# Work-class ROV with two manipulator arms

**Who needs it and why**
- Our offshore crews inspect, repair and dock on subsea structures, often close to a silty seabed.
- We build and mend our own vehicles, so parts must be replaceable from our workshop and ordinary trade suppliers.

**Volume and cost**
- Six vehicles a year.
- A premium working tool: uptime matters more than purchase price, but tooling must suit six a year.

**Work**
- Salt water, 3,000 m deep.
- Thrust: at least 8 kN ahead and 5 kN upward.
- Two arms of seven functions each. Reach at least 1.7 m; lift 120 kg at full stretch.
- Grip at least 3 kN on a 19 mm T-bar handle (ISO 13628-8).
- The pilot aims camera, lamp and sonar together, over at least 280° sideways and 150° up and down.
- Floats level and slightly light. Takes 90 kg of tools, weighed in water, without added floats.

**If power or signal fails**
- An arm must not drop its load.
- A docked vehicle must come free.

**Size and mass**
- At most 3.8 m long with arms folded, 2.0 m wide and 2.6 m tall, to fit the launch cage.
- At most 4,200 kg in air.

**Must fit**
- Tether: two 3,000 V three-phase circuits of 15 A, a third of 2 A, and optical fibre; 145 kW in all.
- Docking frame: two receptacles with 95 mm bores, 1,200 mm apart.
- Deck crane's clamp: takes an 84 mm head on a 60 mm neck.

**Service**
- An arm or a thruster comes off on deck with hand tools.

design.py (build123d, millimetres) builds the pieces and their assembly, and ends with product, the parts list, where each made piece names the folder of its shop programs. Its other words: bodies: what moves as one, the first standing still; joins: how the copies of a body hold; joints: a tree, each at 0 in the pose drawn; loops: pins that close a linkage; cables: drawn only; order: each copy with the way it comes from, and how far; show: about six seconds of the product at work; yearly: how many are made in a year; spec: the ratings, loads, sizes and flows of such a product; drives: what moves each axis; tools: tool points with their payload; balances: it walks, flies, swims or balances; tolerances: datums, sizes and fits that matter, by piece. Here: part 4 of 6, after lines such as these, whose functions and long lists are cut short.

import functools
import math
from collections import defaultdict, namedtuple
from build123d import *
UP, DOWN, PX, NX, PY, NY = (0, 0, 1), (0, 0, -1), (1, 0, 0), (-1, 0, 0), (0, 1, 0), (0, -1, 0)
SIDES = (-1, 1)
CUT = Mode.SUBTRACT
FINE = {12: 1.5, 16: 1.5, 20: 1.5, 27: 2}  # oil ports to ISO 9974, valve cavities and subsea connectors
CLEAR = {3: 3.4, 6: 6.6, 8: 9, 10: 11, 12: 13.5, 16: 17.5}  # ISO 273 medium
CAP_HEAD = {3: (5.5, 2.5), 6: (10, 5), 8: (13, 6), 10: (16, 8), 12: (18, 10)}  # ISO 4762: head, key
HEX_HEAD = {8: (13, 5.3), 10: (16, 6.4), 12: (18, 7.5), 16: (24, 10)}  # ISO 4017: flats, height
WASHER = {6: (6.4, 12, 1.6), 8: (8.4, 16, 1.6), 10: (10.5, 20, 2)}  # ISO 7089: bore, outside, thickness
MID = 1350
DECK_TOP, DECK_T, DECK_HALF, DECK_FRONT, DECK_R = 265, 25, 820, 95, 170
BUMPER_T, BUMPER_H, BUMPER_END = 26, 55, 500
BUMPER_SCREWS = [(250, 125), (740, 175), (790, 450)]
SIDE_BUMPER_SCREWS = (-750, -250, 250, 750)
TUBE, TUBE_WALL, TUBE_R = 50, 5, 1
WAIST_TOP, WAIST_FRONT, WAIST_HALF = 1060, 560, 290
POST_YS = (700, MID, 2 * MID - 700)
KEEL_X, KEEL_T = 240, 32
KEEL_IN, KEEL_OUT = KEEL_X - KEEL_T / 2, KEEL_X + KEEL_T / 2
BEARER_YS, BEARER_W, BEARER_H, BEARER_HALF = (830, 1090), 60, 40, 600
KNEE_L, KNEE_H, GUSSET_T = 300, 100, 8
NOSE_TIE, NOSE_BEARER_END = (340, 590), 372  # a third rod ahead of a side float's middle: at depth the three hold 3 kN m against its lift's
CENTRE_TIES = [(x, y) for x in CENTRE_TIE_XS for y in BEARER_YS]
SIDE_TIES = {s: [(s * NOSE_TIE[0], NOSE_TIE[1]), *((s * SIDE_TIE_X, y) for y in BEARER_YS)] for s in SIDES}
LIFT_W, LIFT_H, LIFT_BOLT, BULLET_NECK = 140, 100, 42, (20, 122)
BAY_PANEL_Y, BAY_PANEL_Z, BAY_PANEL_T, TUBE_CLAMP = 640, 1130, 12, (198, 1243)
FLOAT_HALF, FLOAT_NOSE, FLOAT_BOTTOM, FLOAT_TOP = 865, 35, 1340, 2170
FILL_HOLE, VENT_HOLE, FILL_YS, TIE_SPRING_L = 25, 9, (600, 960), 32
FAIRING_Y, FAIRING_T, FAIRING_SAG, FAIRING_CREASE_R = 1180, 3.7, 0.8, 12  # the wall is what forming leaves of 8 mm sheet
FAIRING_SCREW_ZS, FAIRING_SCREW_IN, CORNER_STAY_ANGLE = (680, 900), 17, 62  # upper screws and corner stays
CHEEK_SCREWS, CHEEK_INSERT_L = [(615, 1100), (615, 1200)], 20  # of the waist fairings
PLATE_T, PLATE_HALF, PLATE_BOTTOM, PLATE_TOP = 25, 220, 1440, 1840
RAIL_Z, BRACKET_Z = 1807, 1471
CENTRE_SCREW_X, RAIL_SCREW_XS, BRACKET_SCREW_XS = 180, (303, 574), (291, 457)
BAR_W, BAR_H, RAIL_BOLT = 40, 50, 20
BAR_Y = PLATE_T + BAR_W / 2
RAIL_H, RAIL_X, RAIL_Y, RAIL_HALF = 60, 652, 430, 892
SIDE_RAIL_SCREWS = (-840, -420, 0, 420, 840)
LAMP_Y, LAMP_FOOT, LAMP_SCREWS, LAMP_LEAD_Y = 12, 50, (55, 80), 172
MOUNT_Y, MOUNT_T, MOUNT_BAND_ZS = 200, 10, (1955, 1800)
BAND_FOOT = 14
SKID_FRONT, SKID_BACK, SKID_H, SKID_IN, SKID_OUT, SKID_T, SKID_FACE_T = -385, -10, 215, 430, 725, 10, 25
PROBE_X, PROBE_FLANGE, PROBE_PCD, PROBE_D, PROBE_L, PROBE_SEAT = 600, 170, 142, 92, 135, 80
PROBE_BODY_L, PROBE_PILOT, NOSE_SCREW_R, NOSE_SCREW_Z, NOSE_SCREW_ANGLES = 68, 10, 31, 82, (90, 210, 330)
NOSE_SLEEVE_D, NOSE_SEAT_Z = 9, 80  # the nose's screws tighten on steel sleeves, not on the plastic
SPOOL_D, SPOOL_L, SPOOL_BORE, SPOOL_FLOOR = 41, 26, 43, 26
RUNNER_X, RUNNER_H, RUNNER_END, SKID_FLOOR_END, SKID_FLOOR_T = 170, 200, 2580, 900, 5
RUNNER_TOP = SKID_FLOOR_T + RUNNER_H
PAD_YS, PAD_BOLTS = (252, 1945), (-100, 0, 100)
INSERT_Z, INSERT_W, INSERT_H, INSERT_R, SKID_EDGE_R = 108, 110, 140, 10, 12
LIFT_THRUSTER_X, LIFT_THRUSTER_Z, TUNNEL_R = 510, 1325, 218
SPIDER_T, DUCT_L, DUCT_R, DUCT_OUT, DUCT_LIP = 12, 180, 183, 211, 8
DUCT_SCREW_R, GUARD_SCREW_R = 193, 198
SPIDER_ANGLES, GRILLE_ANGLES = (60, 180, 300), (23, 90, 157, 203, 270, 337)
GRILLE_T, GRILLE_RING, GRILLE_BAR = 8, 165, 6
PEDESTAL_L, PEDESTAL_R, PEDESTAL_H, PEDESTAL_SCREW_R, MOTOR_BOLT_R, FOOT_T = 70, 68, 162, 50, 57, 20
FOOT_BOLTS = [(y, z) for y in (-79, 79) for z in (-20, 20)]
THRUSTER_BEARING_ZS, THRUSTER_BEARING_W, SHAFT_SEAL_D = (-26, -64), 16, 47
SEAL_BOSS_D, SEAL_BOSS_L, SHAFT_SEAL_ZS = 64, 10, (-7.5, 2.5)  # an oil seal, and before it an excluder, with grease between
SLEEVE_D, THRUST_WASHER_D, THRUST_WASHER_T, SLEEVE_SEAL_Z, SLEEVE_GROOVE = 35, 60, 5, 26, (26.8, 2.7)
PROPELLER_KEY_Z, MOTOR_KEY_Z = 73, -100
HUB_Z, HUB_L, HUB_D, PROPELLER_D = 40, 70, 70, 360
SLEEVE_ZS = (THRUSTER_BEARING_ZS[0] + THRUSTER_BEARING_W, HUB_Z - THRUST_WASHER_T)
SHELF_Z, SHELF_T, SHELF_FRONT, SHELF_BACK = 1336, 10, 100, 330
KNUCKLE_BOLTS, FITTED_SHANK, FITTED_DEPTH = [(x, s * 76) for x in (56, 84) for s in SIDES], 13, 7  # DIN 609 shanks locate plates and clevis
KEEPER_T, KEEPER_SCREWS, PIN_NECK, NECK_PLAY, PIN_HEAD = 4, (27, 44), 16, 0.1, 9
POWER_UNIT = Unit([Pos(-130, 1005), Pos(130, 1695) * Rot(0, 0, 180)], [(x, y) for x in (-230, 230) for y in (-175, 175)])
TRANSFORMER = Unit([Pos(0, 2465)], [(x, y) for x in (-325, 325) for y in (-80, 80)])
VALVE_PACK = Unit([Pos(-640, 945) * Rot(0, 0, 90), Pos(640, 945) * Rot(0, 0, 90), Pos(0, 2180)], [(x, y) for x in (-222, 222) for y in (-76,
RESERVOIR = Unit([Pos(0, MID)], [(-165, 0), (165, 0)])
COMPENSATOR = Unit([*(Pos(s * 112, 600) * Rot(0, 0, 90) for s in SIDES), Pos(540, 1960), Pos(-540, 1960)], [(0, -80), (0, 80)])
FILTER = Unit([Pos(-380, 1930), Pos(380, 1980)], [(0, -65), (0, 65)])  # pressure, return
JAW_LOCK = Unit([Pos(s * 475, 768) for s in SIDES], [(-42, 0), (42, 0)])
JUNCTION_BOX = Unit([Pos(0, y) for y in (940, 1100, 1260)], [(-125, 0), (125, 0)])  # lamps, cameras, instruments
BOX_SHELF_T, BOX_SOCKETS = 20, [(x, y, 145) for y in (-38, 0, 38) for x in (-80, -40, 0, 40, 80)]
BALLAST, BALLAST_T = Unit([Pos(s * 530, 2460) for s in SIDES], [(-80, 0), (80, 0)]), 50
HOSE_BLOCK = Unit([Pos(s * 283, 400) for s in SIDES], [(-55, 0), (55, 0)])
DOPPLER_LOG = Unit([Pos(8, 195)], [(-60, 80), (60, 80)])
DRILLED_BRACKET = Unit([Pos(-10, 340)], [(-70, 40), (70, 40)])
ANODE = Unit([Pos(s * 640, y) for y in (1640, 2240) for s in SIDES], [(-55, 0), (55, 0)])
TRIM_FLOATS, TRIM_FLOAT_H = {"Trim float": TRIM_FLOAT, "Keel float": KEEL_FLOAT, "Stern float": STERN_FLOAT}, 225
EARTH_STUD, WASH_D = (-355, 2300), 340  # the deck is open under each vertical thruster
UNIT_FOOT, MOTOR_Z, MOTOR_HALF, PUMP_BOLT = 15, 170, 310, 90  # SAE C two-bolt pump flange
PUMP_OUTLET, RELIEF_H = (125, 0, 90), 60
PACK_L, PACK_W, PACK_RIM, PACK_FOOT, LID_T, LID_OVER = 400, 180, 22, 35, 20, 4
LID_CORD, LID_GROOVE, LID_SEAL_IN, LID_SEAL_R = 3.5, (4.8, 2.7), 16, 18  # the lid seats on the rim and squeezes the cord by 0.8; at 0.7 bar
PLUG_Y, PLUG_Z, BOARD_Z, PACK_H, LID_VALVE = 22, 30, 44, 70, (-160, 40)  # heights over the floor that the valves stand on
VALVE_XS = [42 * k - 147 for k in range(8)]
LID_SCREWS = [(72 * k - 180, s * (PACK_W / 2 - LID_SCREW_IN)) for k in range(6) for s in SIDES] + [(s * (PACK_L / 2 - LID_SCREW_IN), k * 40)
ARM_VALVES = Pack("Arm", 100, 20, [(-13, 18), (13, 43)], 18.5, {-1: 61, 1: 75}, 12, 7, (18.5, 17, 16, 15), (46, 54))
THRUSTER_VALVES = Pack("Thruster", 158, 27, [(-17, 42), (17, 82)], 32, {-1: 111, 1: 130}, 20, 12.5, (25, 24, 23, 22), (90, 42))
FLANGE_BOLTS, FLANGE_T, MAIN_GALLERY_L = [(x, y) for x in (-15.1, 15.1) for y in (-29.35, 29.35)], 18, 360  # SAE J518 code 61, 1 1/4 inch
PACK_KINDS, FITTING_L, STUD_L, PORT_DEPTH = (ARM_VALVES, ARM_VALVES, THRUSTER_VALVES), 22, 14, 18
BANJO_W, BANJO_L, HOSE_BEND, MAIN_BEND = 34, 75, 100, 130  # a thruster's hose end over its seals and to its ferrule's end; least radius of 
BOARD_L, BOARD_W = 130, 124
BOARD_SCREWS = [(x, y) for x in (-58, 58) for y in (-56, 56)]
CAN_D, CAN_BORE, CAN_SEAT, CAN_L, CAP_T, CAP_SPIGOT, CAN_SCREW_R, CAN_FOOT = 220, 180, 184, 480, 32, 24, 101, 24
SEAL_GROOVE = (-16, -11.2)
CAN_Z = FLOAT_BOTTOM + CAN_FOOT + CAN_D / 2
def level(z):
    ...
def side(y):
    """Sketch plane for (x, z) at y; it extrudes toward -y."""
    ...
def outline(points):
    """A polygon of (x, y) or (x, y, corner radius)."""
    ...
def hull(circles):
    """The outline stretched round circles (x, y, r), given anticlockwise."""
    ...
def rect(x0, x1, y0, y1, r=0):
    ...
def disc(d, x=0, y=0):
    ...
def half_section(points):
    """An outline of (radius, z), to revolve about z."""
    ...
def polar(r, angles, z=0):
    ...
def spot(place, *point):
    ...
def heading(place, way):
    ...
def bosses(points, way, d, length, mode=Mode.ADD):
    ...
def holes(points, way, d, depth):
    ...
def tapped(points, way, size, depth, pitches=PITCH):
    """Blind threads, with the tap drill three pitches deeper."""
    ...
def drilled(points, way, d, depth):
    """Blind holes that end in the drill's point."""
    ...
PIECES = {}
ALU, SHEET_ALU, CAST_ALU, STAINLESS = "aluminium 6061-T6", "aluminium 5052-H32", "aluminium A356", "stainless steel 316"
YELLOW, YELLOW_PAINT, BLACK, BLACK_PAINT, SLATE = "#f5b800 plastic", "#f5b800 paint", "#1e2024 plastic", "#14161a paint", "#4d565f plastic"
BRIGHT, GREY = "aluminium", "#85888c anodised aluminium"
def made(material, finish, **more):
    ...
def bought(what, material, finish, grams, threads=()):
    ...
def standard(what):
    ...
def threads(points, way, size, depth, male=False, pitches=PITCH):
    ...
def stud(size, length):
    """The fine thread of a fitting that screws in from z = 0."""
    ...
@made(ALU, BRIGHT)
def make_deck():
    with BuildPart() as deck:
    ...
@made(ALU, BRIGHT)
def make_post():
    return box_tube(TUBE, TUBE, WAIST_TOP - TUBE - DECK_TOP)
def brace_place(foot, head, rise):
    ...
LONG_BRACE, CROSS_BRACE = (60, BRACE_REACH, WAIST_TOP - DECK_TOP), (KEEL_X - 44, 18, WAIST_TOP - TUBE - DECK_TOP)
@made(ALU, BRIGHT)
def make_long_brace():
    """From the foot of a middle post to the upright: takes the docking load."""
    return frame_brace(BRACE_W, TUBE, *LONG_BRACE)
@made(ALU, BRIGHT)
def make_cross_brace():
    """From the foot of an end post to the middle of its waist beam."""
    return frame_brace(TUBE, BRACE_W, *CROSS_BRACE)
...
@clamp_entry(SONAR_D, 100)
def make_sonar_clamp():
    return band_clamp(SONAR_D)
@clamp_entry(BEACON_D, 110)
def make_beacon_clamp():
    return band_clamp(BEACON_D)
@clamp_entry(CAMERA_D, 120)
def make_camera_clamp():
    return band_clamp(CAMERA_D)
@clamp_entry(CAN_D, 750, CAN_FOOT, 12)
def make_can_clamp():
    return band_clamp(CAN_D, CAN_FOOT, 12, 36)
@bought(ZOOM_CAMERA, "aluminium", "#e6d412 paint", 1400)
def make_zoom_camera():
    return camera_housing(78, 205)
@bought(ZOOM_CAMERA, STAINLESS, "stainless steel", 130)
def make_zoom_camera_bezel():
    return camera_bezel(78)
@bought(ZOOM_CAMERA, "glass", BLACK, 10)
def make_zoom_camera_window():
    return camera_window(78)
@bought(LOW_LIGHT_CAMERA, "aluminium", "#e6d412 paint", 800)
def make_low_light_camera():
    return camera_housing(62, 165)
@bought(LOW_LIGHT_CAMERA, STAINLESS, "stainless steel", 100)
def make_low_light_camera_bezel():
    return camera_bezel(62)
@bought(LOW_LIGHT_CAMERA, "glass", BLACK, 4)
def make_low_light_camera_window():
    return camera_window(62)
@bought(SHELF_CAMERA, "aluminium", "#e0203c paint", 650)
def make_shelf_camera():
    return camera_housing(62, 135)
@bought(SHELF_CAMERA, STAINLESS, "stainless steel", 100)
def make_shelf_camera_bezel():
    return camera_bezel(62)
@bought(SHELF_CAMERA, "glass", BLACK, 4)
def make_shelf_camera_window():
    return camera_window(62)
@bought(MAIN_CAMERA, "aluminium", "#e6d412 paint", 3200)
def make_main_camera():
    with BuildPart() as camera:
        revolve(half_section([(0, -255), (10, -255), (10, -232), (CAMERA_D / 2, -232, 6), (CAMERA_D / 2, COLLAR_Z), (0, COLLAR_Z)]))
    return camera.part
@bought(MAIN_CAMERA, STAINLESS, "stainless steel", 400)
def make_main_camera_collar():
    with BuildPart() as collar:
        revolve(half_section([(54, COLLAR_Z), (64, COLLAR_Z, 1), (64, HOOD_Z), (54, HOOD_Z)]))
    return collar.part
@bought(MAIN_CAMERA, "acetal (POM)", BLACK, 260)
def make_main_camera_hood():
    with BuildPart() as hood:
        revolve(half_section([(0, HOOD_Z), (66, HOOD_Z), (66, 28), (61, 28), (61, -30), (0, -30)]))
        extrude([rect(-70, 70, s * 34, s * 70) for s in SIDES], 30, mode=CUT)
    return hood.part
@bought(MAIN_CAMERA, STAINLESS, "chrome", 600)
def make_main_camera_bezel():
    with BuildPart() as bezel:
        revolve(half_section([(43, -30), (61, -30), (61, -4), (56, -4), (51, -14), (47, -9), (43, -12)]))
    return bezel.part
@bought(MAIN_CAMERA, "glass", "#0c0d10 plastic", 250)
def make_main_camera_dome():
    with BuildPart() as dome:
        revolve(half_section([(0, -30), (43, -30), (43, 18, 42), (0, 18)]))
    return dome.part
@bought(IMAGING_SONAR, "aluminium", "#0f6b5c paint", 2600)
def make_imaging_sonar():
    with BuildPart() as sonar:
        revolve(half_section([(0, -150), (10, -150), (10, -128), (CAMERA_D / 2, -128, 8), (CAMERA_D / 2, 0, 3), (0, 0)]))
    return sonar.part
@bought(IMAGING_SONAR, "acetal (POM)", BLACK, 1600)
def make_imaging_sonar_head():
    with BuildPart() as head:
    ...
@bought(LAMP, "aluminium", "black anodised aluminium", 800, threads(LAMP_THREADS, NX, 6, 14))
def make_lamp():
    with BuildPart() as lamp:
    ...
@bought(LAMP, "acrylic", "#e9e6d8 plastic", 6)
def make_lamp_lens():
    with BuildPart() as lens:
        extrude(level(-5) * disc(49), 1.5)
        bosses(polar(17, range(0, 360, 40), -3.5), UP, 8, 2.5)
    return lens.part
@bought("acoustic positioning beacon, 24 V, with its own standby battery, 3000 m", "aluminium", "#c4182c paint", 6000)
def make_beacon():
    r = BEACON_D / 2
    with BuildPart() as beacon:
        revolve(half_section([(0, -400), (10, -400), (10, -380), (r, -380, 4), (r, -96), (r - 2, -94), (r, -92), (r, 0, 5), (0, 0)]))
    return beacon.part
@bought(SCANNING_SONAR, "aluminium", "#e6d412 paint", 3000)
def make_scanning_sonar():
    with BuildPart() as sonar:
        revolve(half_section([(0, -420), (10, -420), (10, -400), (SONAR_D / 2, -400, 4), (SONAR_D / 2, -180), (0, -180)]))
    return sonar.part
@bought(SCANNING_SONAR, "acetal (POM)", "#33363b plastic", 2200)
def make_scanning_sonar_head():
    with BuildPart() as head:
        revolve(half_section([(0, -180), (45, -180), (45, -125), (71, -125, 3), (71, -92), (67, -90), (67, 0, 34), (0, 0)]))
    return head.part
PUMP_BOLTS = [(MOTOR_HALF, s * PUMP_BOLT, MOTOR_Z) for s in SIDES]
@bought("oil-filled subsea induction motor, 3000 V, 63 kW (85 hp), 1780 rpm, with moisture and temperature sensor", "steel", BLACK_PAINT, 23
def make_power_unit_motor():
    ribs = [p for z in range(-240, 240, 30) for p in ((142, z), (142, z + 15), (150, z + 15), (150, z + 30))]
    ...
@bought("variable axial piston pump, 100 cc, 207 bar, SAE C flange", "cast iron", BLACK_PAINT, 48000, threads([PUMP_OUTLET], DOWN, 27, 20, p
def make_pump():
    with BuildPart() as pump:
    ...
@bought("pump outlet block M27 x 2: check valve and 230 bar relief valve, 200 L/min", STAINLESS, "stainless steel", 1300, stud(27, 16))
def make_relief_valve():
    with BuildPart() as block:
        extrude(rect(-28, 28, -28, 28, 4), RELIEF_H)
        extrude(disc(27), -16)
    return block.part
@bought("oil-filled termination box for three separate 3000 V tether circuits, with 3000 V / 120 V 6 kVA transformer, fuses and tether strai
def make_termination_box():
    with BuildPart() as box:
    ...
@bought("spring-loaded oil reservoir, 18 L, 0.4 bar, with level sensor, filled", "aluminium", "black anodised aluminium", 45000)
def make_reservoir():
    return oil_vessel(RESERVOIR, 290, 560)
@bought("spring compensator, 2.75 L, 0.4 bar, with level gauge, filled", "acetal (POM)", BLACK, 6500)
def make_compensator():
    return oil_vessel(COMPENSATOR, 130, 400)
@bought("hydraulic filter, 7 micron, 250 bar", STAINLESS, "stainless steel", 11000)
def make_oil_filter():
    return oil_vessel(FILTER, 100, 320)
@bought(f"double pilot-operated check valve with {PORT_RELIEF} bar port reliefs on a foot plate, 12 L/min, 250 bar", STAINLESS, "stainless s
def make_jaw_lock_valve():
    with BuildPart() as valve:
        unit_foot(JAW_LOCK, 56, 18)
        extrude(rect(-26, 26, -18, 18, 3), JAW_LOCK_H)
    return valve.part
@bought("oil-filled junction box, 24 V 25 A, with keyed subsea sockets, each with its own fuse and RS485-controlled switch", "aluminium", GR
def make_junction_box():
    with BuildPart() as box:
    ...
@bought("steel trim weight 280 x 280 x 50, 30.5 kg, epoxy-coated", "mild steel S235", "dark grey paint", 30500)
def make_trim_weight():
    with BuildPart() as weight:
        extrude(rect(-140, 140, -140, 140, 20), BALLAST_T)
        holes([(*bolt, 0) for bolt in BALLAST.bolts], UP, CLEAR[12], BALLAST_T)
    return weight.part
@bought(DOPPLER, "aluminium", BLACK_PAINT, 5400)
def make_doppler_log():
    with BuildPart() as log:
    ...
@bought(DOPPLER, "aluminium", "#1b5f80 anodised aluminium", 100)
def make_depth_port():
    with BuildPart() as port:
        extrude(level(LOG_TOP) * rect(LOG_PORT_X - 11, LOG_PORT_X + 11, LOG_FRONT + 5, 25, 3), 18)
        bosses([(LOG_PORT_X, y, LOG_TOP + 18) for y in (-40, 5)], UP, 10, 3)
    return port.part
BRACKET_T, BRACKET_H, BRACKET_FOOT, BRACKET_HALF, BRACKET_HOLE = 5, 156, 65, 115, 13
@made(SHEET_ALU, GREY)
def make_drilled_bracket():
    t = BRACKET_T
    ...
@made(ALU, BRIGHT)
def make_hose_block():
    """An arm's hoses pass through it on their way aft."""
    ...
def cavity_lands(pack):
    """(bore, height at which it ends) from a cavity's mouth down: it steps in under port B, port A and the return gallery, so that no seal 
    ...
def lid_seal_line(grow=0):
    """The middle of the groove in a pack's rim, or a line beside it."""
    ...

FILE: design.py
def valve_manifold(pack):
    """Each cartridge takes pressure at its nose, then meets return, A and B, with a land for a seal between each two."""
    x, y, top = PACK_L / 2, PACK_W / 2, pack.floor + PACK_H
    end = [(x + 38, 0), (x + 38, PACK_FOOT), (x, PACK_FOOT, 11), (x, top)]
    with BuildPart() as manifold:
        extrude(side(y) * outline(end + [(-p[0], *p[1:]) for p in reversed(end)]), PACK_W)
        extrude([rect(s * x, s * (x + 60), -63, 63, 11) for s in SIDES], top, mode=CUT)
        extrude(level(pack.floor + BOARD_Z) * rect(PACK_RIM - x, x - PACK_RIM, PACK_RIM - y, y - PACK_RIM, 12), PACK_H, mode=CUT)
        extrude(level(pack.floor) * rect(PACK_RIM - x, x - PACK_RIM, -51, 51, 12), PACK_H, mode=CUT)
        for s in SIDES:
            extrude(side(s * y) * rect(PACK_RIM - x, x - PACK_RIM, 10, pack.pocket[0], 12), pack.pocket[1], dir=(0, -s, 0), mode=CUT)
        holes([(*bolt, 0) for bolt in VALVE_PACK.bolts], UP, CLEAR[12], PACK_FOOT)
        extrude(level(top) * (lid_seal_line(LID_GROOVE[0] / 2) - lid_seal_line(-LID_GROOVE[0] / 2)).face(), LID_GROOVE[1], dir=DOWN, mode=CUT)
        tapped([(*p, top) for p in LID_SCREWS], DOWN, 6, 16)
        tapped([(*p, pack.floor + BOARD_Z) for p in BOARD_SCREWS], DOWN, 3, 8)
        holes([(v, 0, pack.floor) for v in VALVE_XS], DOWN, pack.thread, PORT_DEPTH)
        for bore, z in cavity_lands(pack):
            drilled([(v, 0, pack.floor) for v in VALVE_XS], DOWN, bore, pack.floor - z)
        for (s, height), (a, z) in zip(pack.ports.items(), pack.galleries):
            tapped([(v, s * y, height) for v in VALVE_XS], (0, -s, 0), pack.port, PORT_DEPTH, FINE)
            holes([(v, s * y, height) for v in VALVE_XS], (0, -s, 0), pack.bore, y)
            if pack is THRUSTER_VALVES:  # pressure enters by a flange at one end, and the return leaves at the other
                drilled([(s * x, a, z)], (-s, 0, 0), pack.gallery, MAIN_GALLERY_L)
                tapped([(s * x, a + u, z + v) for u, v in FLANGE_BOLTS], (-s, 0, 0), 10, 20)
            else:
                holes([(-x, a, z)], PX, pack.gallery, PACK_L)
                for k in SIDES:
                    holes([(k * x, a, z)], (-k, 0, 0), pack.thread, PORT_DEPTH)
        holes([(x, s * PLUG_Y, pack.floor + PLUG_Z) for s in SIDES], NX, 16, PACK_RIM)
        holes([(-x, 0, pack.floor + PLUG_Z)], PX, 12, PACK_RIM)  # from the compensator: the oil under the lid stays at sea pressure
    return manifold.part


@made(ALU, "black anodised aluminium")
def make_arm_manifold():
    return valve_manifold(ARM_VALVES)


@made(ALU, "black anodised aluminium")
def make_thruster_manifold():
    return valve_manifold(THRUSTER_VALVES)


def cartridge_valve(pack):
    r, nose = pack.thread / 2, pack.galleries[0][1] + pack.gallery / 2 + 1.5
    with BuildPart() as valve:
        revolve(half_section([(0, -14), (r, -14), (r, 0), (17, 0), (17, 30, 3), (0, 30)]))
        for bore, z in cavity_lands(pack):
            extrude(disc(bore - 0.1), max(z + 1, nose) - pack.floor)
        extrude(level(30) * hexagon(17), 6)
    return valve.part


@bought("servo-solenoid cartridge valve 4/4 with seals, A and B open to return when off, M20 x 1.5, 12 L/min, 24 V 0.25 A, 250 bar", STAINLESS, "stainless steel", 400, stud(20, 14))
def make_arm_valve():
    return cartridge_valve(ARM_VALVES)


@bought("pilot-operated proportional cartridge valve 4/3 with seals, A and B open to return when off, M27 x 2, 60 L/min, 24 V 0.25 A, 250 bar", STAINLESS, "stainless steel", 620, stud(27, 14))
def make_thruster_valve():
    return cartridge_valve(THRUSTER_VALVES)


CONNECTOR_L = 32


def bulkhead(nose):
    with BuildPart() as connector:
        extrude(hexagon(24), 10)
        extrude(disc(16), -18)
        extrude(disc(nose), CONNECTOR_L)
    return connector.part


@bought("keyed subsea bulkhead connector, 12 pins, 5 A, M16 x 1.5", STAINLESS, "stainless steel", 110, stud(16, 18))
def make_bulkhead_connector():
    return bulkhead(16)


@bought("keyed subsea power bulkhead connector, 4 pins, 300 V 25 A, M16 x 1.5", STAINLESS, "stainless steel", 130, stud(16, 18))
def make_power_connector():
    return bulkhead(22)


@bought("subsea optical bulkhead connector, two single-mode fibres, 3000 m, M16 x 1.5", STAINLESS, "stainless steel", 150, stud(16, 18))
def make_fibre_connector():
    return bulkhead(19)


@bought("subsea relief valve 0.7 bar with bleed and vacuum test port, 3000 m, M16 x 1.5", STAINLESS, "stainless steel", 60, stud(16, STUD_L))
def make_vent_valve():
    with BuildPart() as valve:
        extrude(hexagon(22), 8)
        extrude(level(-STUD_L) * disc(16), STUD_L + 16)
    return valve.part


def port_fitting(size, flats, bore):
    """A hexagon with a bonded seal; with a bore it has a nose for a hose."""
    with BuildPart() as fitting:
        extrude(hexagon(flats), 8)
        extrude(level(-STUD_L) * disc(size), STUD_L + (FITTING_L if bore else 0))
        if bore:
            holes([(0, 0, -STUD_L)], UP, bore, STUD_L + FITTING_L)
    return fitting.part


@bought("self-sealing hose coupling M12 x 1.5 with bonded seal, 250 bar", STAINLESS, "stainless steel", 30, stud(12, STUD_L))
def make_hose_coupling():
    return port_fitting(12, 17, 6.5)


@bought("hose adapter M12 x 1.5 with pressure-compensated flow control, 0.3 L/min, 250 bar", STAINLESS, "stainless steel", 40, stud(12, STUD_L))
def make_head_flow_control():
    return port_fitting(12, 17, 3)


@bought("hose adapter M20 x 1.5 with pressure-compensated flow control, 0.45 L/min, 250 bar", STAINLESS, "stainless steel", 95, stud(20, STUD_L))
def make_latch_flow_control():
    return port_fitting(20, 26, 3)


@bought("straight hose adapter M20 x 1.5 with bonded seal, 250 bar", STAINLESS, "stainless steel", 65, stud(20, STUD_L))
def make_hose_adapter():
    return port_fitting(20, 26, 13)


@bought("crimped banjo hose end DN12 for an M20 bolt, with two bonded seals, 250 bar", STAINLESS, "stainless steel", 230)
def make_banjo():
    with BuildPart() as banjo:
        extrude(disc(30), BANJO_W)
        bosses([(0, 0, BANJO_W / 2)], PX, 18, BANJO_L)
        bosses([(BANJO_L, 0, BANJO_W / 2)], NX, 27, 50)
        holes([(0, 0, 0)], UP, 20.3, BANJO_W)
        holes([(0, 0, 5)], UP, 25, BANJO_W - 10)
        holes([(0, 0, BANJO_W / 2)], PX, 10, BANJO_L)
    return banjo.part


@bought("hollow bolt M20 x 1.5 x 48, for a banjo, 250 bar", STAINLESS, "stainless steel", 115, threads([(0, 0, -BANJO_W)], DOWN, 20, STUD_L, True, FINE))
def make_banjo_bolt():
    with BuildPart() as bolt:
        extrude(hexagon(27), 9)
        extrude(disc(20), -BANJO_W - STUD_L)
        holes([(0, 0, -BANJO_W - STUD_L)], UP, 12, BANJO_W + STUD_L - 10)
        holes([(-10, 0, -BANJO_W / 2)], PX, 9, 20)
    return bolt.part


@bought("blanking plug M20 x 1.5 with bonded seal, 250 bar", STAINLESS, "stainless steel", 60, stud(20, STUD_L))
def make_port_plug():
    return port_fitting(20, 26, 0)


@bought("blanking plug M12 x 1.5 with bonded seal, 250 bar", STAINLESS, "stainless steel", 25, stud(12, STUD_L))
def make_bleed_plug():
    return port_fitting(12, 17, 0)


@bought("butt-weld flange SAE J518 code 61, 1 1/4 inch, for 42 x 5 tube, with O-ring, 275 bar", STAINLESS, "stainless steel", 640)
def make_main_flange():
    with BuildPart() as flange:
        extrude(rect(-34, 34, -39.5, 39.5, 14), FLANGE_T)
        extrude(disc(43), FLANGE_T + FITTING_L)
        holes([(0, 0, 0)], UP, THRUSTER_VALVES.gallery, FLANGE_T + FITTING_L)
        holes([(*p, 0) for p in FLANGE_BOLTS], UP, CLEAR[10], FLANGE_T)
    return flange.part


@made("FR4", "green plastic")
def make_valve_board():
    with BuildPart() as board:
        extrude(rect(-BOARD_L / 2, BOARD_L / 2, -BOARD_W / 2, BOARD_W / 2), 1.6)
        holes([(*p, 0) for p in BOARD_SCREWS], UP, 3.2, 1.6)
    return board.part


@bought("O-ring 316 x 3.5, NBR 70", "rubber NBR", "black rubber", 12)
def make_lid_seal():
    """Lies against the groove's outer wall, where the oil pushes it."""
    line = lid_seal_line((LID_GROOVE[0] - LID_CORD) / 2 + 0.1).outer_wire()
    with BuildPart() as seal:
        sweep(Plane(line @ 0, z_dir=line % 0) * disc(LID_CORD), line)
    return seal.part


@made("acrylic", "clear")
def make_valve_pack_lid():
    x, y = PACK_L / 2 + LID_OVER, PACK_W / 2 + LID_OVER
    with BuildPart() as lid:
        extrude(rect(-x, x, -y, y, 8), LID_T)
        holes([(*p, 0) for p in LID_SCREWS], UP, 7, LID_T)
        holes([(*LID_VALVE, 0)], UP, 16, LID_T)  # the air is bled here as the pack is filled
    return lid.part


CAN_SCREWS = polar(CAN_SCREW_R, range(45, 360, 90))
MODULE_SCREWS = [(s * 68, 0, -CAP_SPIGOT) for s in SIDES]
MODULE_LS = (190, 210)
CAN_SOCKETS = polar(64, (50, 90, 130, 250, 290), CAP_T)
# Fore: video and data of each junction box, then the fibre. Aft: 24 V to each box, then 120 V. Each cap is vacuum-tested through its vent valve
CAN_FITTINGS = {-1: ["Bulkhead connector"] * 3 + ["Fibre connector", "Vent valve"], 1: ["Power connector"] * 4 + ["Vent valve"]}


@made(ALU, "black anodised aluminium")
def make_telemetry_can():
    end = [(CAN_D / 2, CAN_L / 2), (CAN_SEAT / 2 + 1, CAN_L / 2), (CAN_SEAT / 2, CAN_L / 2 - 3), (CAN_SEAT / 2, CAN_L / 2 - 28), (CAN_BORE / 2, CAN_L / 2 - 30)]
    with BuildPart() as can:
        revolve(half_section(end + [(r, -z) for r, z in reversed(end)]))
        for s in SIDES:
            tapped([(x, y, s * CAN_L / 2) for x, y, _ in CAN_SCREWS], (0, 0, -s), 6, 15)
    return can.part


@made(ALU, "black anodised aluminium")
def make_can_cap():
    r, (a, b) = CAN_SEAT / 2 - 0.05, SEAL_GROOVE
    with BuildPart() as cap:
        revolve(half_section([(0, -CAP_SPIGOT), (r - 1, -CAP_SPIGOT), (r, 1 - CAP_SPIGOT), (r, a), (r - 3.15, a), (r - 3.15, b), (r, b), (r, 0), (CAN_D / 2, 0), (CAN_D / 2, CAP_T - 2), (CAN_D / 2 - 2, CAP_T), (0, CAP_T)]))
        holes(CAN_SCREWS, UP, CLEAR[6], CAP_T)
        tapped(MODULE_SCREWS, UP, 6, 10)
        holes(CAN_SOCKETS, DOWN, 16, 22)
        holes(CAN_SOCKETS, DOWN, 16 - FINE[16], CAP_T + CAP_SPIGOT)
    return cap.part


@bought("O-ring 177 x 4, NBR 70", "rubber NBR", "black rubber", 9)
def make_can_seal():
    return o_ring(CAN_SEAT - 7.2, 4)


def can_module(length):
    with BuildPart() as module:
        extrude(level(-CAP_SPIGOT) * rect(-78, 78, -36, 36, 8), -4)
        extrude(level(-CAP_SPIGOT) * rect(-56, 56, -36, 36, 4), -length)
        holes(MODULE_SCREWS, DOWN, CLEAR[6], 4)
    return module.part


@bought("single-mode fibre multiplexer and vehicle controller: video, Ethernet, RS485, 24 V 25 W", "aluminium", BRIGHT, 1200)
def make_multiplexer():
    return can_module(MODULE_LS[0])


@bought("enclosed power supply, 120 V to 24 V, 1000 W, with four fused outputs", "aluminium", BRIGHT, 1900)
def make_power_supply():
    return can_module(MODULE_LS[1])


@bought("fibre-optic gyro compass in its pressure housing, 24 V 15 W, 3000 m", "aluminium", BLACK_PAINT, 24000)
def make_gyro():
    with BuildPart() as gyro:
        revolve(half_section([(0, -200), (CAN_D / 2, -200, 10), (CAN_D / 2, 200, 10), (12, 200), (12, 230), (0, 230)]))
    return gyro.part


@bought("zinc hull anode, 2 kg, two holes at 110", "zinc", "zinc", 1900)
def make_hull_anode():
    with BuildPart() as anode:
        extrude(hull([(-60, 0, 32), (60, 0, 32)]), UNIT_FOOT)
        extrude(hull([(-12, 0, 28), (12, 0, 28)]), 45)
        holes([(*bolt, 0) for bolt in ANODE.bolts], UP, CLEAR[12], UNIT_FOOT)
    return anode.part


# Screws and nuts: all A4-80; screws in tapped metal are set with medium thread locker

def hexagon(flats):
    return outline([p[:2] for p in polar(flats / math.sqrt(3), range(0, 360, 60))])


@standard("ISO7089 M6")
def make_lid_washer():
    return ring(*WASHER[6])


@standard("ISO7089 M8")
def make_small_washer():
    return ring(*WASHER[8])


@standard("ISO7089 M10")
def make_large_washer():
    return ring(*WASHER[10])


def make_cap_screw(size, length):
    head, key = CAP_HEAD[size]
    with BuildPart() as screw:
        revolve(half_section([(0, -length), (size / 2 - 0.5, -length), (size / 2, 0.5 - length), (size / 2, 0), (head / 2, 0), (head / 2, 0.9 * size), (head / 2 - 0.1 * size, size), (0, size)]))
        extrude(level(size) * hexagon(key), -0.55 * size, mode=CUT)
    return screw.part


def make_hex_bolt(size, length):
    flats, height = HEX_HEAD[size]
    with BuildPart() as bolt:
        extrude(hexagon(flats), height)
        revolve(half_section([(flats / 2, height), (flats, height), (flats, height - 0.3 * flats)]), mode=CUT)
        revolve(half_section([(0, -length), (size / 2 - 0.6, -length), (size / 2, 0.6 - length), (size / 2, 0), (0, 0)]))
    return bolt.part


@bought("fitted bolt DIN 609 M12 x 55, shank 13 k6, A4", STAINLESS, "stainless steel", 68, threads([(0, 0, -32.5)], DOWN, 12, 22.5, male=True))
def make_fitted_bolt():
    with BuildPart() as bolt:
        add(make_hex_bolt(12, 55))
        extrude(disc(FITTED_SHANK), -32.5)
    return bolt.part


def make_countersunk_screw(size, length):
    with BuildPart() as screw:
        revolve(half_section([(0, -length), (size / 2 - 0.6, -length), (size / 2, 0.6 - length), (size / 2, -0.62 * size), (1.12 * size, 0), (0, 0)]))
        extrude(hexagon(0.63 * size), -0.44 * size, mode=CUT)
    return screw.part


def make_set_screw(size, length):
    with BuildPart() as screw:
        revolve(half_section([(0, -length), (size / 2 - 1, -length), (size / 2, 1 - length), (size / 2, 0), (0, 0)]))
        extrude(hexagon(size / 2), -size / 2, mode=CUT)
    return screw.part


def nylon_nut(size, height):
    flats = HEX_HEAD[size][0]
    with BuildPart() as nut:
        extrude(hexagon(flats), height)
        revolve(half_section([(0, height), (0.47 * flats, height), (0.4 * flats, height + 0.3 * size), (0, height + 0.3 * size)]))
        holes([(0, 0, 0)], UP, size, 2 * size)
    return nut.part


@standard("ISO7040 M16")
def make_lock_nut():
    return nylon_nut(16, 14.8)


@standard("ISO7040 M12")
def make_small_lock_nut():
    return nylon_nut(12, 10.8)


# Assembly: every copy is placed, given to its body and entered in the order as it is fitted

PLACES, BODIES = defaultdict(list), defaultdict(list, vehicle=[])
JOINS, JOINTS, LOOPS, DRIVES, TOOLS, CABLES = [], [], [], [], [], []
HERE = Location()
ENDS = (HERE, Pos(0, 2 * MID) * Rot(0, 0, 180))  # bow, and the same turned to the stern
HAND = {-1: "Left", 1: "Right"}
SCREW_STANDARD = {"Cap screw": "ISO4762", "Hex bolt": "ISO4017", "Countersunk screw": "ISO10642"}
CAP, HEX, SUNK = SCREW_STANDARD


def facing(at, way, x=None):
    return Plane(origin=at, x_dir=x, z_dir=way).location

class Bench:
    """A list of assembly steps, seen from one body's coordinates."""

    count = 0

    def __init__(self, body="vehicle", frame=HERE, steps=None):
        self.body, self.frame, self.steps = body, frame, [] if steps is None else steps

    def at(self, place=HERE, body=None):
        return Bench(body or self.body, self.frame * place, self.steps)

    def aside(self, place=HERE, body=None):
        return Bench(body or self.body, self.frame * place)

    def copy(self, piece, place=HERE, body=None):
        PLACES[piece].append(self.frame * place)
        name = f"{piece}-{len(PLACES[piece])}"
        BODIES[body or self.body].append(name)
        return name

    def step(self, names, way=UP, travel=150):
        """way: the side that the copies come from, or a list of moves from their place outward."""
        if isinstance(way, list):
            route = {"path": [list(spot(self.frame, *move) - self.frame.position) for move in way]}
        else:
            route = {"from": list(heading(self.frame, way)), "travel": travel}
        self.steps.append({"put": list(names), **(route if self.steps else {})})
        return names

    def put(self, piece, place=HERE, way=UP, travel=150, **joins):
        name, = self.step([self.copy(piece, place)], way, travel)
        JOINS.extend([name, other, how] for how, others in joins.items() for other in ([others] if isinstance(others, str) else others))
        return name

    def unit(self, pieces, place=HERE, way=UP, travel=150, bodies=()):
        """The parts of one bought unit, in one step."""
        return self.step([self.copy(piece, place, body) for piece, body in zip(pieces, bodies or [None] * len(pieces))], way, travel)

    def fit(self, name, group, way=UP, travel=300):
        Bench.count += 1
        self.steps.append({"group": f"{name} {Bench.count}", "steps": group.steps})
        self.step([f"@{name} {Bench.count}"], way, travel)

    def screws(self, kind, size, length, points, way, then=None):
        piece = f"{kind} M{size}x{length}"
        PIECES[piece] = {"bought": f"{SCREW_STANDARD[kind]} M{size}x{length}", "material": STAINLESS, "finish": "stainless steel"}
        return self.step([self.copy(piece, facing(p, way)) for p in points], [Vector(way) * (length + 2), then] if then else way, length + 2)

    def on_washers(self, kind, size, length, points, way):
        """Screws whose heads bear on plastic or a cable lug."""
        self.step([self.copy({6: "Lid washer", 8: "Small washer", 10: "Large washer"}[size], facing(p, way)) for p in points], way, length)
        self.screws(kind, size, length, [Vector(p) + Vector(way) * WASHER[size][2] for p in points], way)

    def o_ring(self, piece, place, way, host):
        self.put(piece, place, way, 80, snap=host)

    def keeper(self, seat):
        there = self.at(seat.location)
        there.put("Pin keeper", way=[(24, 0, 0), (0, 0, 60)])
        there.screws(CAP, 6, 12, [(x, 0, KEEPER_T) for x in KEEPER_SCREWS], UP)

    def pin(self, piece, seat, travel, then=None):
        """A pin goes in with its keeper in its neck."""
        pair = self.aside(seat.location)
        pair.put(piece)
        pair.put("Pin keeper", way=PX, travel=40)
        self.fit("pin", pair, [seat.z_dir * travel, then] if then else seat.z_dir, travel)
        self.at(seat.location).screws(CAP, 6, 12, [(x, 0, KEEPER_T) for x in KEEPER_SCREWS], UP)

    def joint(self, name, on, axis, limits=None, now=0, kind="hinge", **more):
        """This bench's body moves on another, about or along an axis through its origin."""
        span = {"range": [round(end - now, 2) for end in limits]} if limits else {}
        JOINTS.append({"name": name, "type": kind, "on": on, "moves": self.body, "at": list(self.frame.position), "axis": list(heading(self.frame, axis)), **span, **more})

    def via(self, point, way=None):
        """A point on a cable's way."""
        return [self.body, spot(self.frame, *point), way and heading(self.frame, way)]


def drive(joint, by, rated, peak, speed, brake=True):
    DRIVES.append({"joint": joint, "by": list(by), "rated": rated, "peak": peak, "speed": speed, "brake": brake})


def weld_frame(frame):
    """MIG fillet welds throughout."""
    deck = frame.put("Deck", Pos(0, 0, DECK_TOP))
    waist_z = WAIST_TOP - TUBE / 2
    beams = []
    for y in POST_YS:
        posts = [frame.put("Post", Pos(s * KEEL_X, y, (DECK_TOP + WAIST_TOP - TUBE) / 2) * Rot(0, 90, 0), weld=deck) for s in SIDES]
        beams.append(frame.put("Waist beam", Pos(0, y, waist_z), weld=posts))
        for turn in () if y == MID else (0, 180):
            frame.put("Cross brace", Pos(0, y) * Rot(0, 0, turn) * brace_place(*CROSS_BRACE), PY, 80, weld=[deck, beams[-1]])
    braces = {s: [frame.put("Long brace", Pos(s * KEEL_X, MID) * Rot(0, 0, turn) * brace_place(*LONG_BRACE), (s, 0, 0), 900, weld=deck) for turn in (90, -90)] for s in SIDES}
    rails = [frame.put("Waist rail", end * Pos(WAIST_HALF + TUBE / 2, MID, waist_z) * Rot(0, 0, 90), weld=beams) for end in ENDS]
    for end, (right, left) in zip(ENDS, (rails, rails[::-1])):
        beams.append(frame.put("Waist end beam", end * Pos(0, WAIST_FRONT + TUBE / 2, waist_z), weld=rails))
        for stay, root in zip(STAYS, (beams[-1], right, left, right)):
            there = frame.at(end * Pos(0, FAIRING_Y) * stay.place)
            plate = there.put(stay.piece, way=DOWN, travel=60, weld=root)
            for seat in stay.seats:
                there.put("Fairing pad", seat * Pos(0, 0, -FAIRING_T - stay.sag), PX, 60, weld=plate)
    frame.put("Junction shelf", Pos(0, 0, WAIST_TOP), weld=beams[:2])
    uprights = {s: frame.put("Upright", Pos(s * KEEL_X, 0), weld=beams + braces[s]) for s in SIDES}
    both = list(uprights.values())
    frame.put("Lift beam", Pos(0, MID, FLOAT_TOP - LIFT_H / 2), weld=both)
    for end, turned in zip(ENDS, (1, -1)):
        there = frame.at(end)
        for y in BEARER_YS:
            bearer = there.put("Float bearer", Pos(0, y, FLOAT_BOTTOM - BEARER_H / 2), PX, 1500, weld=both)
            for s in SIDES:
                there.put("Bearer knee", Pos(s * KEEL_OUT, y, FLOAT_BOTTOM - BEARER_H) * Rot(0, 0, 90 - 90 * s), (s, 0, 0), 400, weld=[bearer, uprights[s * turned]])
        for s in SIDES:
            there.put("Nose bearer", Pos(s * KEEL_OUT, NOSE_TIE[1], FLOAT_BOTTOM - BEARER_H / 2) * Rot(0, 0, 90 - 90 * s), (s, 0, 0), 400, weld=uprights[s * turned])
        bars = [there.put("Cross bar", Pos(0, BAR_Y, z), NY, weld=both) for z in (RAIL_Z, BRACKET_Z)]
        for s in SIDES:
            seat = there.at(level_thruster(s) * PAD_PLACE)
            outrigger = seat.put("Thruster outrigger", Pos(FOOT_T, 0), NX, weld=uprights[s * turned])
            for k in SIDES:
                seat.put("Outrigger gusset", Pos(FOOT_T, k * (100 + GUSSET_T) / 2), NX, 300, weld=[outrigger, uprights[s * turned]])
            seat.put("Thruster pad", way=NX, weld=outrigger)
            there.put("Rail end bar", Pos(0, PLATE_T, RAIL_Z) * Rot(0, 90 - 90 * s, 0), NY, weld=uprights[s * turned])
            if end is HERE:
                frame.put(f"{HAND[s]} plate bracket", Pos(0, PLATE_T, BRACKET_Z), NY, weld=uprights[s])
                for bar, z, turn in zip(bars, (RAIL_Z + BAR_H / 2, BRACKET_Z - BAR_H / 2), (180, 0)):
                    frame.put("Cable tab", Pos(s * 152, BAR_Y + 15, z) * Rot(0, turn, 0), NY, weld=bar)
        seat = there.at(UPRIGHT_THRUSTER * PAD_PLACE)
        stub = seat.put("Thruster stub", Pos(FOOT_T + STUB_L / 2, 0), NX, weld=uprights[turned])
        for k in SIDES:
            seat.put("Stub gusset", Pos(FOOT_T, k * (100 + GUSSET_T) / 2), NX, weld=[stub, uprights[turned]])
        seat.put("Thruster pad", way=NX, weld=stub)
    for s in SIDES:
        frame.put("Shelf channel", Pos(s * KEEL_IN, (SHELF_FRONT + SHELF_BACK) / 2, SHELF_Z + SHELF_T + 30) * Rot(0, 0, 90 + 90 * s), NY, 350, weld=uprights[s])
    frame.put("Acoustic mount", Pos(0, MOUNT_Y), travel=450, weld=both)
    frame.put("Bay panel", Pos(0, BAY_PANEL_Y), NY, 700, weld=both)
    clamp = frame.at(facing((TUBE_CLAMP[0], BAY_PANEL_Y - BAY_PANEL_T, TUBE_CLAMP[1]), NY, PX))
    clamp.put("Tube clamp")
    clamp.screws(CAP, 6, 35, [(0, 0, 22)], UP)


def probe_place(s):
    return facing((s * PROBE_X, SKID_FRONT, SKID_H / 2), NY, PX) * Rot(0, 0, 120 * (s > 0))


def fit_probe(skid, s):
    """The cylinder pushes a grooved spool forward, which swings three fingers out by their heels."""
    name = f"{HAND[s].lower()} latch"
    probe = skid.aside(probe_place(s))
    slide = probe.at(body=f"{name} spool")
    body = probe.put("Probe body")
    ram = probe.unit(["Latch barrel", "Latch rod"], Pos(0, 0, -PROBE_PILOT), DOWN, bodies=[probe.body, slide.body])
    slide.put("Latch spool", Pos(0, 0, SPOOL_Z))
    slide.screws(CAP, 8, 40, [(0, 0, SPOOL_Z + SPOOL_L)], UP)
    slide.joint(name, probe.body, UP, (0, SPOOL_STROKE), kind="slide")
    drive(name, ram, 9000, 9600, 15, brake=False)
    for k, place in enumerate(LATCH_PLACES, 1):
        finger = probe.at(place, f"{name} finger {k}")
        finger.put("Latch finger", way=PX, travel=60)
        probe.put("Dowel", place * facing((0, -20, 0), PY), heading(place, NY), 70, press=body)
        finger.joint(finger.body, probe.body, PY)
        LOOPS.append({"between": [slide.body, finger.body], "type": "slot", "at": list(spot(finger.frame, HEEL_AT[0], 0, HEEL_AT[1])), "axis": list(heading(finger.frame, PY)), "along": list(heading(finger.frame, PX))})
    probe.put("Probe nose")
    probe.step([probe.copy("Nose sleeve", Pos(x, y, NOSE_SEAT_Z)) for x, y, _ in NOSE_SCREWS], UP, 60)
    probe.screws(CAP, 6, 25, [(x, y, NOSE_SCREW_Z) for x, y, _ in NOSE_SCREWS], UP)
    skid.fit("probe", probe, NY)
    skid.at(probe_place(s)).screws(CAP, 8, 30, [(x, y, 7.5) for x, y, _ in PROBE_SCREWS], UP)


def weld_skid():
    skid = Bench()
    beam = skid.put("Skid beam", Pos(0, SKID_BACK - 40, RUNNER_TOP - RUNNER_H / 2))
    runners = [skid.put("Skid runner", Pos(s * RUNNER_X, (SKID_BACK + RUNNER_END) / 2, RUNNER_TOP - RUNNER_H / 2) * Rot(0, 0, 90), PY, weld=beam) for s in SIDES]
    for y in (600, MID, RUNNER_END - 100):
        skid.put("Skid spreader", Pos(0, y, RUNNER_TOP - RUNNER_H / 2), travel=200, weld=runners)
    for place in (HERE, Pos(0, RUNNER_END + SKID_BACK) * Rot(0, 0, 180)):
        skid.put("Skid floor", place, DOWN, weld=runners)
    top = INSERT_Z + INSERT_H / 2
    tray = skid.put("Skid tray", Pos(0, 0, top - INSERT_R), weld=beam)
    bar = skid.put("Contact bar", Pos(0, SKID_FRONT + INSERT_W / 2, INSERT_Z), NY, weld=tray)
    skid.put("Sight blade", Pos(0, SKID_FRONT, top), NY, weld=bar)
    for s, runner in zip(SIDES, runners):
        for y in PAD_YS:
            skid.put("Skid pad", Pos(s * RUNNER_X, y, RUNNER_TOP), weld=runner)
        box = skid.at(Pos(s * (SKID_IN + SKID_W / 2), SKID_FRONT + SKID_FACE_T))
        inner = box.put("Skid wall", Pos(-s * (SKID_W - SKID_T) / 2, 0), (s, 0, 0), weld=[beam, bar])
        skid.put("Skid brace", Pos(s * SKID_IN, SKID_BACK - 80, top + 6) * Rot(0, 90 - 90 * s, 0), weld=[beam, inner])
        lids = [box.put("Skid lid", Pos(0, 0, z), (s, 0, 0), 320, weld=inner) for z in (0, SKID_H - SKID_T)]
        outer = box.put("Skid wall", Pos(s * (SKID_W - SKID_T) / 2, 0), (s, 0, 0), weld=lids)
        box.put("Skid face", Pos(0, -SKID_FACE_T, SKID_H / 2) * Rot(0, 90 - 90 * s, 0), NY, weld=[*lids, outer])
    for s in SIDES:
        fit_probe(skid, s)
    return skid


def build_valve_pack(pack, kind):
    """The thruster pack's two middle stations work the probes' latches; an arm pack's last one works an axis of the head."""
    large, floor = kind is THRUSTER_VALVES, pack.at(Pos(0, 0, kind.floor))
    pack.put(f"{kind.name} manifold")
    floor.step([floor.copy(f"{kind.name} valve", Pos(x, 0)) for x in VALVE_XS])
    floor.step([floor.copy("Bulkhead connector", facing((PACK_L / 2, s * PLUG_Y, PLUG_Z), PX)) for s in SIDES], PX)
    floor.put("Hose coupling", facing((-PACK_L / 2, 0, PLUG_Z), NX), NX)
    for (s, height), gallery in zip(kind.ports.items(), kind.galleries):
        mouths = [facing((x, s * PACK_W / 2, height), (0, s, 0), UP if large else None) for x in VALVE_XS]
        fittings = ["Banjo"] * 3 + ["Latch flow control" if s > 0 else "Port plug"] * 2 + ["Banjo"] * 3 if large else ["Hose coupling"] * 7 + ["Head flow control"]
        pack.step([pack.copy(fitting, mouth) for mouth, fitting in zip(mouths, fittings)], (0, s, 0))
        if large:
            pack.step([pack.copy("Banjo bolt", mouth * Pos(0, 0, BANJO_W)) for mouth, fitting in zip(mouths, fittings) if fitting == "Banjo"], (0, s, 0), 50)
            mouth = pack.at(facing((s * PACK_L / 2, *gallery), (s, 0, 0), PY))
            mouth.put("Main flange")
            mouth.screws(CAP, 10, 35, [(*p, FLANGE_T) for p in FLANGE_BOLTS], UP)
        else:
            pack.step([pack.copy("Hose adapter" if s > 0 else "Port plug", facing((s * PACK_L / 2, y, z), (s, 0, 0), UP)) for y, z in kind.galleries], (s, 0, 0))
    floor.put("Valve board", Pos(0, 0, BOARD_Z))
    floor.screws(CAP, 3, 8, [(*p, BOARD_Z + 1.6) for p in BOARD_SCREWS], UP)
    floor.put("Lid seal", Pos(0, 0, PACK_H - LID_GROOVE[1] / 2), travel=30)
    floor.put("Valve pack lid", Pos(0, 0, PACK_H))
    floor.on_washers(CAP, 6, 35, [(*p, PACK_H + LID_T) for p in LID_SCREWS], UP)
    floor.put("Vent valve", Pos(*LID_VALVE, PACK_H + LID_T), travel=30)
    return pack


def bolt_down(deck, piece, unit, grip=UNIT_FOOT, parts=()):
    """Each unit is slid in over the deck from the nearer end; the reservoir from the side."""
    for place in unit.places:
        out = (0, 1500 if place.position.Y > MID else -1500, 0)
        deck.unit([piece, *parts], place, [(0, 0, 10), (0, -475, 0), (412, 0, 0), (0, 200, 0), (800, 0, 0)] if unit is RESERVOIR else [(0, 0, 60), out])
        deck.screws(HEX, 12, grip + 20, [spot(place, *bolt, grip) for bolt in unit.bolts], UP, (0, 0, 600))


def fit_trim_floats(rov):
    deck = rov.at(Pos(0, 0, DECK_TOP))
    for piece, block in TRIM_FLOATS.items():
        for place in block.places:
            deck.put(piece, place * Pos(0, 0, -DECK_T), DOWN, 300)
            deck.screws(HEX, 12, 40, [spot(place, *bolt) for bolt in block.bolts], UP)


def fit_machinery(rov):
    deck = rov.at(Pos(0, 0, DECK_TOP))
    deck.on_washers(HEX, 8, 20, [(*EARTH_STUD, 0)], UP)
    bolt_down(deck, "Reservoir", RESERVOIR)
    for place in POWER_UNIT.places:
        unit = deck.aside(place)
        unit.put("Power unit motor")
        unit.put("Pump", Pos(MOTOR_HALF, 0, MOTOR_Z), PX)
        unit.screws(HEX, 16, 50, [(x + 22, y, z) for x, y, z in PUMP_BOLTS], PX)
        unit.put("Relief valve", Pos(MOTOR_HALF, 0, MOTOR_Z) * Pos(*PUMP_OUTLET))
        deck.at(place).fit("power unit", unit, [(0, 0, 15), (-1400, 0, 0)])
        deck.at(place).screws(HEX, 12, 35, [(*bolt, UNIT_FOOT) for bolt in POWER_UNIT.bolts], UP, (1400, 0, 0))
    for piece, unit in (("Hull anode", ANODE), ("Compensator", COMPENSATOR), ("Oil filter", FILTER), ("Jaw lock valve", JAW_LOCK)):
        bolt_down(deck, piece, unit)
    for place, kind, out in zip(VALVE_PACK.places, PACK_KINDS, (NX, PX, PY)):
        deck.fit("valve pack", build_valve_pack(deck.aside(place), kind), [(0, 0, 30), Vector(out) * 700])
        deck.at(place).screws(CAP, 12, 55, [(*bolt, PACK_FOOT) for bolt in VALVE_PACK.bolts], UP, (0, 0, 600))
    for piece, unit, grip in (("Termination box", TRANSFORMER, UNIT_FOOT), ("Hose block", HOSE_BLOCK, 50), ("Drilled bracket", DRILLED_BRACKET, BRACKET_T)):
        bolt_down(deck, piece, unit, grip)
    for place in BALLAST.places:
        for z in (0, BALLAST_T):
            deck.put("Trim weight", place * Pos(0, 0, z), [(0, 0, 60), (0, 1500, 0)])
        deck.screws(HEX, 12, 2 * BALLAST_T + 20, [spot(place, *bolt, 2 * BALLAST_T) for bolt in BALLAST.bolts], UP, (0, 0, 600))
    bolt_down(deck, "Doppler log", DOPPLER_LOG, parts=["Depth port"])


CAN_PLACE = facing((0, sum(BEARER_YS) / 2, CAN_Z), NY, DOWN)
CAP_PLACES = {s: facing((0, 0, s * CAN_L / 2), (0, 0, s), PX) for s in SIDES}


def fit_cans(rov):
    for end in ENDS:
        can = rov.aside(end * CAN_PLACE)
        tube = can.put("Gyro" if end is HERE else "Telemetry can")
        for s in SIDES:
            can.put("Can clamp", Pos(0, 0, s * (BEARER_YS[1] - BEARER_YS[0]) / 2), (0, 0, s), clamp=tube)
        for s, module in zip(SIDES, () if end is HERE else ("Multiplexer", "Power supply")):
            place = CAP_PLACES[s]
            cap = can.aside(place)
            spigot = cap.put("Can cap")
            cap.o_ring("Can seal", Pos(0, 0, sum(SEAL_GROOVE) / 2), DOWN, spigot)
            cap.step([cap.copy(fitting, Pos(*p)) for fitting, p in zip(CAN_FITTINGS[s], CAN_SOCKETS)])
            cap.put(module, way=DOWN)
            cap.screws(CAP, 6, 12, [(x, y, z - 4) for x, y, z in MODULE_SCREWS], DOWN)
            can.fit("can end", cap, (0, 0, s))
            can.at(place).screws(CAP, 6, 45, [(x, y, CAP_T) for x, y, _ in CAN_SCREWS], UP)
        rov.fit("pressure can", can, travel=900)
        rov.at(end).screws(HEX, 12, 60, [(0, y, FLOAT_BOTTOM - BEARER_H) for y in BEARER_YS], DOWN)
    for place in JUNCTION_BOX.places:
        shelf = rov.at(Pos(0, 0, WAIST_TOP + BOX_SHELF_T) * place)
        shelf.put("Junction box", way=[(0, 0, 10), (0, 1500, 0)])
        shelf.screws(HEX, 12, 35, [(*bolt, UNIT_FOOT) for bolt in JUNCTION_BOX.bolts], UP, (0, 1500, 0))


UPRIGHT_THRUSTER = facing((LIFT_THRUSTER_X, MID, LIFT_THRUSTER_Z), UP, NX)
THRUSTERS = {"bow left": level_thruster(-1), "bow right": level_thruster(1), "stern right": ENDS[1] * level_thruster(-1), "stern left": ENDS[1] * level_thruster(1),
             "vertical right": UPRIGHT_THRUSTER, "vertical left": ENDS[1] * UPRIGHT_THRUSTER}


def lower_port(name):
    """Which of a pedestal's ports takes the oil: the lower one, or on a vertical thruster the one toward the stern."""
    return 1 if heading(THRUSTERS[name], PY).dot(Vector(0, 0.1, -1)) > 0 else -1


def fit_thruster(rov, name):
    body = f"{name} propeller"
    fixed = rov.aside(THRUSTERS[name])
    turning = fixed.at(body=body)
    pedestal = fixed.put("Thruster pedestal")
    spindle = turning.aside()
    shaft = spindle.put("Propeller shaft")
    for z, way in zip(THRUSTER_BEARING_ZS, (UP, DOWN)):
        inner, outer = spindle.unit(["Shaft bearing inner ring", "Shaft bearing outer ring"], Pos(0, 0, z), way, 180, [body, "vehicle"])
        JOINS.extend([[inner, shaft, "press"], [outer, pedestal, "glue"]])  # the outer rings slide in, on retaining compound
    spindle.put("Shaft key", Pos(0, 0, MOTOR_KEY_Z), PX, 30)
    spindle.o_ring("Sleeve seal", Pos(0, 0, SLEEVE_SEAL_Z), UP, shaft)
    fixed.fit("shaft", spindle, DOWN, 220)
    for seal, z in zip(("Shaft seal", "Excluder seal"), SHAFT_SEAL_ZS):
        fixed.put(seal, Pos(0, 0, z), press=pedestal)
    turning.put("Seal sleeve")
    for s, mouth in PEDESTAL_PORTS.items():
        fixed.put("Hose coupling" if s == lower_port(name) else "Bleed plug", facing(mouth, (0, s, 0)), (0, s, 0), 30)
    sealed = fixed.aside(Pos(0, 0, -PEDESTAL_L))
    motor = sealed.unit(["Thruster motor", "Thruster rotor"], bodies=["vehicle", body])
    sealed.o_ring("Motor spigot seal", Pos(0, 0, 3.15), UP, motor[0])
    fixed.fit("motor", sealed, DOWN, 90)
    fixed.screws(CAP, 10, 30, [(x, y, -PEDESTAL_L - 14) for x, y, _ in MOTOR_BOLTS], DOWN, (0, 0, -200))
    fixed.put("Duct spider")
    fixed.screws(CAP, 8, 25, polar(PEDESTAL_SCREW_R, SPIDER_ANGLES, SPIDER_T), UP)
    turning.put("Thrust washer", Pos(0, 0, SLEEVE_ZS[1]))
    for z, turn in SHAFT_KEYS[1:]:
        turning.at(Rot(0, 0, turn)).put("Shaft key", Pos(0, 0, z), PX, 30)
    turning.put("Propeller", Pos(0, 0, HUB_Z))
    turning.put("Propeller washer", Pos(0, 0, HUB_Z + HUB_L))
    turning.put("Lock nut", Pos(0, 0, HUB_Z + HUB_L + 5))
    fixed.put("Duct", Pos(0, 0, SPIDER_T))
    fixed.screws(CAP, 8, 30, polar(DUCT_SCREW_R, SPIDER_ANGLES), DOWN)
    fixed.put("Duct guard", Pos(0, 0, SPIDER_T + DUCT_L))
    fixed.screws(CAP, 6, 20, polar(GUARD_SCREW_R, GRILLE_ANGLES, SPIDER_T + DUCT_L + GRILLE_T), UP)
    there = rov.at(THRUSTERS[name])
    there.fit("thruster", fixed, *((UP, 1200) if "vertical" in name else (NX, 600)))
    there.screws(CAP, 12, 40, [(PEDESTAL_H - FOOT_T, y, z - PEDESTAL_L / 2) for y, z in FOOT_BOLTS], NX, (-600, 0, 0))
    turning.joint(f"{name} thruster", "vehicle", UP)
    drive(f"{name} thruster", motor, 135, 140, 6600, brake=False)


def fit_floats(rov):
    for end in ENDS:
        there = rov.at(end)
        for kind, ties, way in (("Centre", CENTRE_TIES, UP), ("Left", SIDE_TIES[-1], NX), ("Right", SIDE_TIES[1], PX)):
            block = there.aside(Pos(0, 0, FLOAT_BOTTOM))
            block.put(f"{kind} float skin")
            block.steps.append({"put": [block.copy(f"{kind} float core")], "in_place": "poured"})
            there.fit("float", block, way, 900)
            for piece, z, travel in (("Tie rod", 65, TIE_ROD_L), ("Float washer", 0, 90), ("Tie spring", 5, 90), ("Float washer", 5 + TIE_SPRING_L, 60), ("Lock nut", 10 + TIE_SPRING_L, 60)):
                there.step([there.copy(piece, Pos(x, y, FLOAT_TOP + z)) for x, y in ties], travel=travel)
    rov.put("Lift bullet", Pos(0, MID, FLOAT_TOP))
    rov.screws(HEX, 16, 50, [(a * LIFT_BOLT, MID + b * LIFT_BOLT, FLOAT_TOP + 20) for a in SIDES for b in SIDES], UP)


def fit_rails(rov):
    """Each side's carrier is welded aside, slid into the floats' groove and bolted to the end bars."""
    flipped = Pos(0, 2 * MID) * Rot(180, 0, 0)
    for end in ENDS:
        there = rov.at(end * Pos(0, 0, RAIL_Z))
        carrier = there.aside()
        long_bar = carrier.put("Rail side bar", Pos(RAIL_HALF - BAR_Y, MID))
        for half in (HERE, flipped):
            bend = carrier.at(half).put("Rail corner bar", way=NY, weld=long_bar)
            for s in SIDES:
                carrier.at(half).put("Rail gusset", Pos(0, 0, s * (BAR_H / 2 + 4) - 4), (0, 0, s), weld=bend)
        there.fit("rail carrier", carrier, PX, 700)
        bolts = [(RAIL_X - RAIL_BOLT, y) for y in (BAR_Y, 2 * MID - BAR_Y)]
        there.screws(HEX, 12, 90, [(*p, BAR_H / 2 + 8) for p in bolts], UP)
        there.step([there.copy("Small lock nut", facing((*p, -BAR_H / 2 - 8), DOWN)) for p in bolts], DOWN, 40)
        for half in (HERE, flipped):
            there.at(half).put("Corner rub rail", way=(1, -1, 0))
            for place in CORNER_SCREWS:
                there.at(half * place).screws(SUNK, 8, 30, [(0, CORNER_SINK, 0)], NY)
        there.put("Side rub rail", Pos(RAIL_HALF - PLATE_T / 2, MID), PX)
        there.screws(SUNK, 8, 40, [(RAIL_HALF, MID + y, 0) for y in SIDE_RAIL_SCREWS], PX)


def fit_fairings(rov):
    """Each quarter comes off for service with the thrusters in place: out and down off its pads, then sideways under the duct."""
    for end in ENDS:
        for s in SIDES:
            rov.at(end).put(f"{HAND[s]} lower fairing", Pos(0, FAIRING_Y), [(s * 28, -29, -35), (s * 50, 0, -50), (s * 900, 0, 0)])
    for end in ENDS:
        for stay in STAYS:
            for seat in stay.seats:
                rov.at(end * Pos(0, FAIRING_Y) * stay.place * seat).on_washers(HEX, 8, 16, [(0, s * FAIRING_SCREW_IN, 0) for s in SIDES], UP)


def fit_waist_fairings(rov):
    for s in SIDES:
        cheek = rov.aside()
        fairing = cheek.put(f"{HAND[s]} waist fairing")
        for y, z in CHEEK_SCREWS:
            cheek.put("Thread insert", facing((s * KEEL_OUT, y, z), (s, 0, 0)), (-s, 0, 0), 30, glue=fairing)
        rov.fit("waist fairing", cheek, (s, 0, 0), 600)
        rov.screws(CAP, 8, 50, [(s * KEEL_IN, y, z) for y, z in CHEEK_SCREWS], (-s, 0, 0))


def fit_covers(rov):
    for end in ENDS:
        there = rov.at(end)
        for s in SIDES:
            there.put(f"{HAND[s]} deck bumper", Pos(0, 0, DECK_TOP), DOWN, 60)
            there.on_washers(HEX, 10, 50, [(s * x, y, DECK_TOP - BUMPER_H) for x, y in BUMPER_SCREWS], DOWN)
        there.put("Side bumper", Pos(DECK_HALF + BUMPER_T / 2, MID, DECK_TOP - BUMPER_H / 2), PX)
        there.screws(SUNK, 8, 40, [(DECK_HALF + BUMPER_T, MID + y, DECK_TOP - DECK_T / 2) for y in SIDE_BUMPER_SCREWS], PX)
    rov.put("Stern rub rail", Pos(0, 2 * MID - PLATE_T / 2, RAIL_Z) * Rot(0, 0, 90), PY)
    rov.screws(SUNK, 8, 40, [(x, 2 * MID, RAIL_Z) for x in STERN_RAIL_SCREWS], PY)
    rov.put("Centre bow plate", way=NY)
    for s in SIDES:
        rov.put(f"{HAND[s]} bow plate", way=NY)
        rov.screws(SUNK, 8, 40, [(s * x, 0, RAIL_Z) for x in (CENTRE_SCREW_X, *RAIL_SCREW_XS)] + [(s * x, 0, BRACKET_Z) for x in (CENTRE_SCREW_X, *BRACKET_SCREW_XS)], NY)
        rov.on_washers(HEX, 10, 30, [(s * KEEL_X, 12, z) for z in (RAIL_Z, BRACKET_Z)], NY)


def fit_lamp(bench, place, wall):
    there = bench.at(place)
    there.unit(["Lamp", "Lamp lens"])
    there.screws(CAP, 6, wall + 8, [(LAMP_FOOT + wall, 0, -z) for z in LAMP_SCREWS], PX)
    return there


def fit_instrument(bench, place, parts, clamp, d, bands, wall, kind=CAP, way=NX, travel=150):
    """An instrument along z in its band clamps, whose saddles are screwed to a wall toward +x."""
    held = bench.aside(place)
    housing = held.unit(parts)[0]
    for z in sorted(bands, reverse=True):
        held.put(clamp, Pos(0, 0, z), DOWN, 320, clamp=housing)
    there = bench.at(place)
    there.fit("instrument", held, way, travel)
    screw_saddles(there, d, bands, wall, kind)
    return there


def screw_saddles(bench, d, bands, wall, kind=CAP):
    bench.screws(kind, 6, 16 if wall < 10 else 20, [(d / 2 + BAND_FOOT + wall, 0, z) for z in bands], PX)


def camera_parts(name):
    return [name, f"{name} bezel", f"{name} window"]
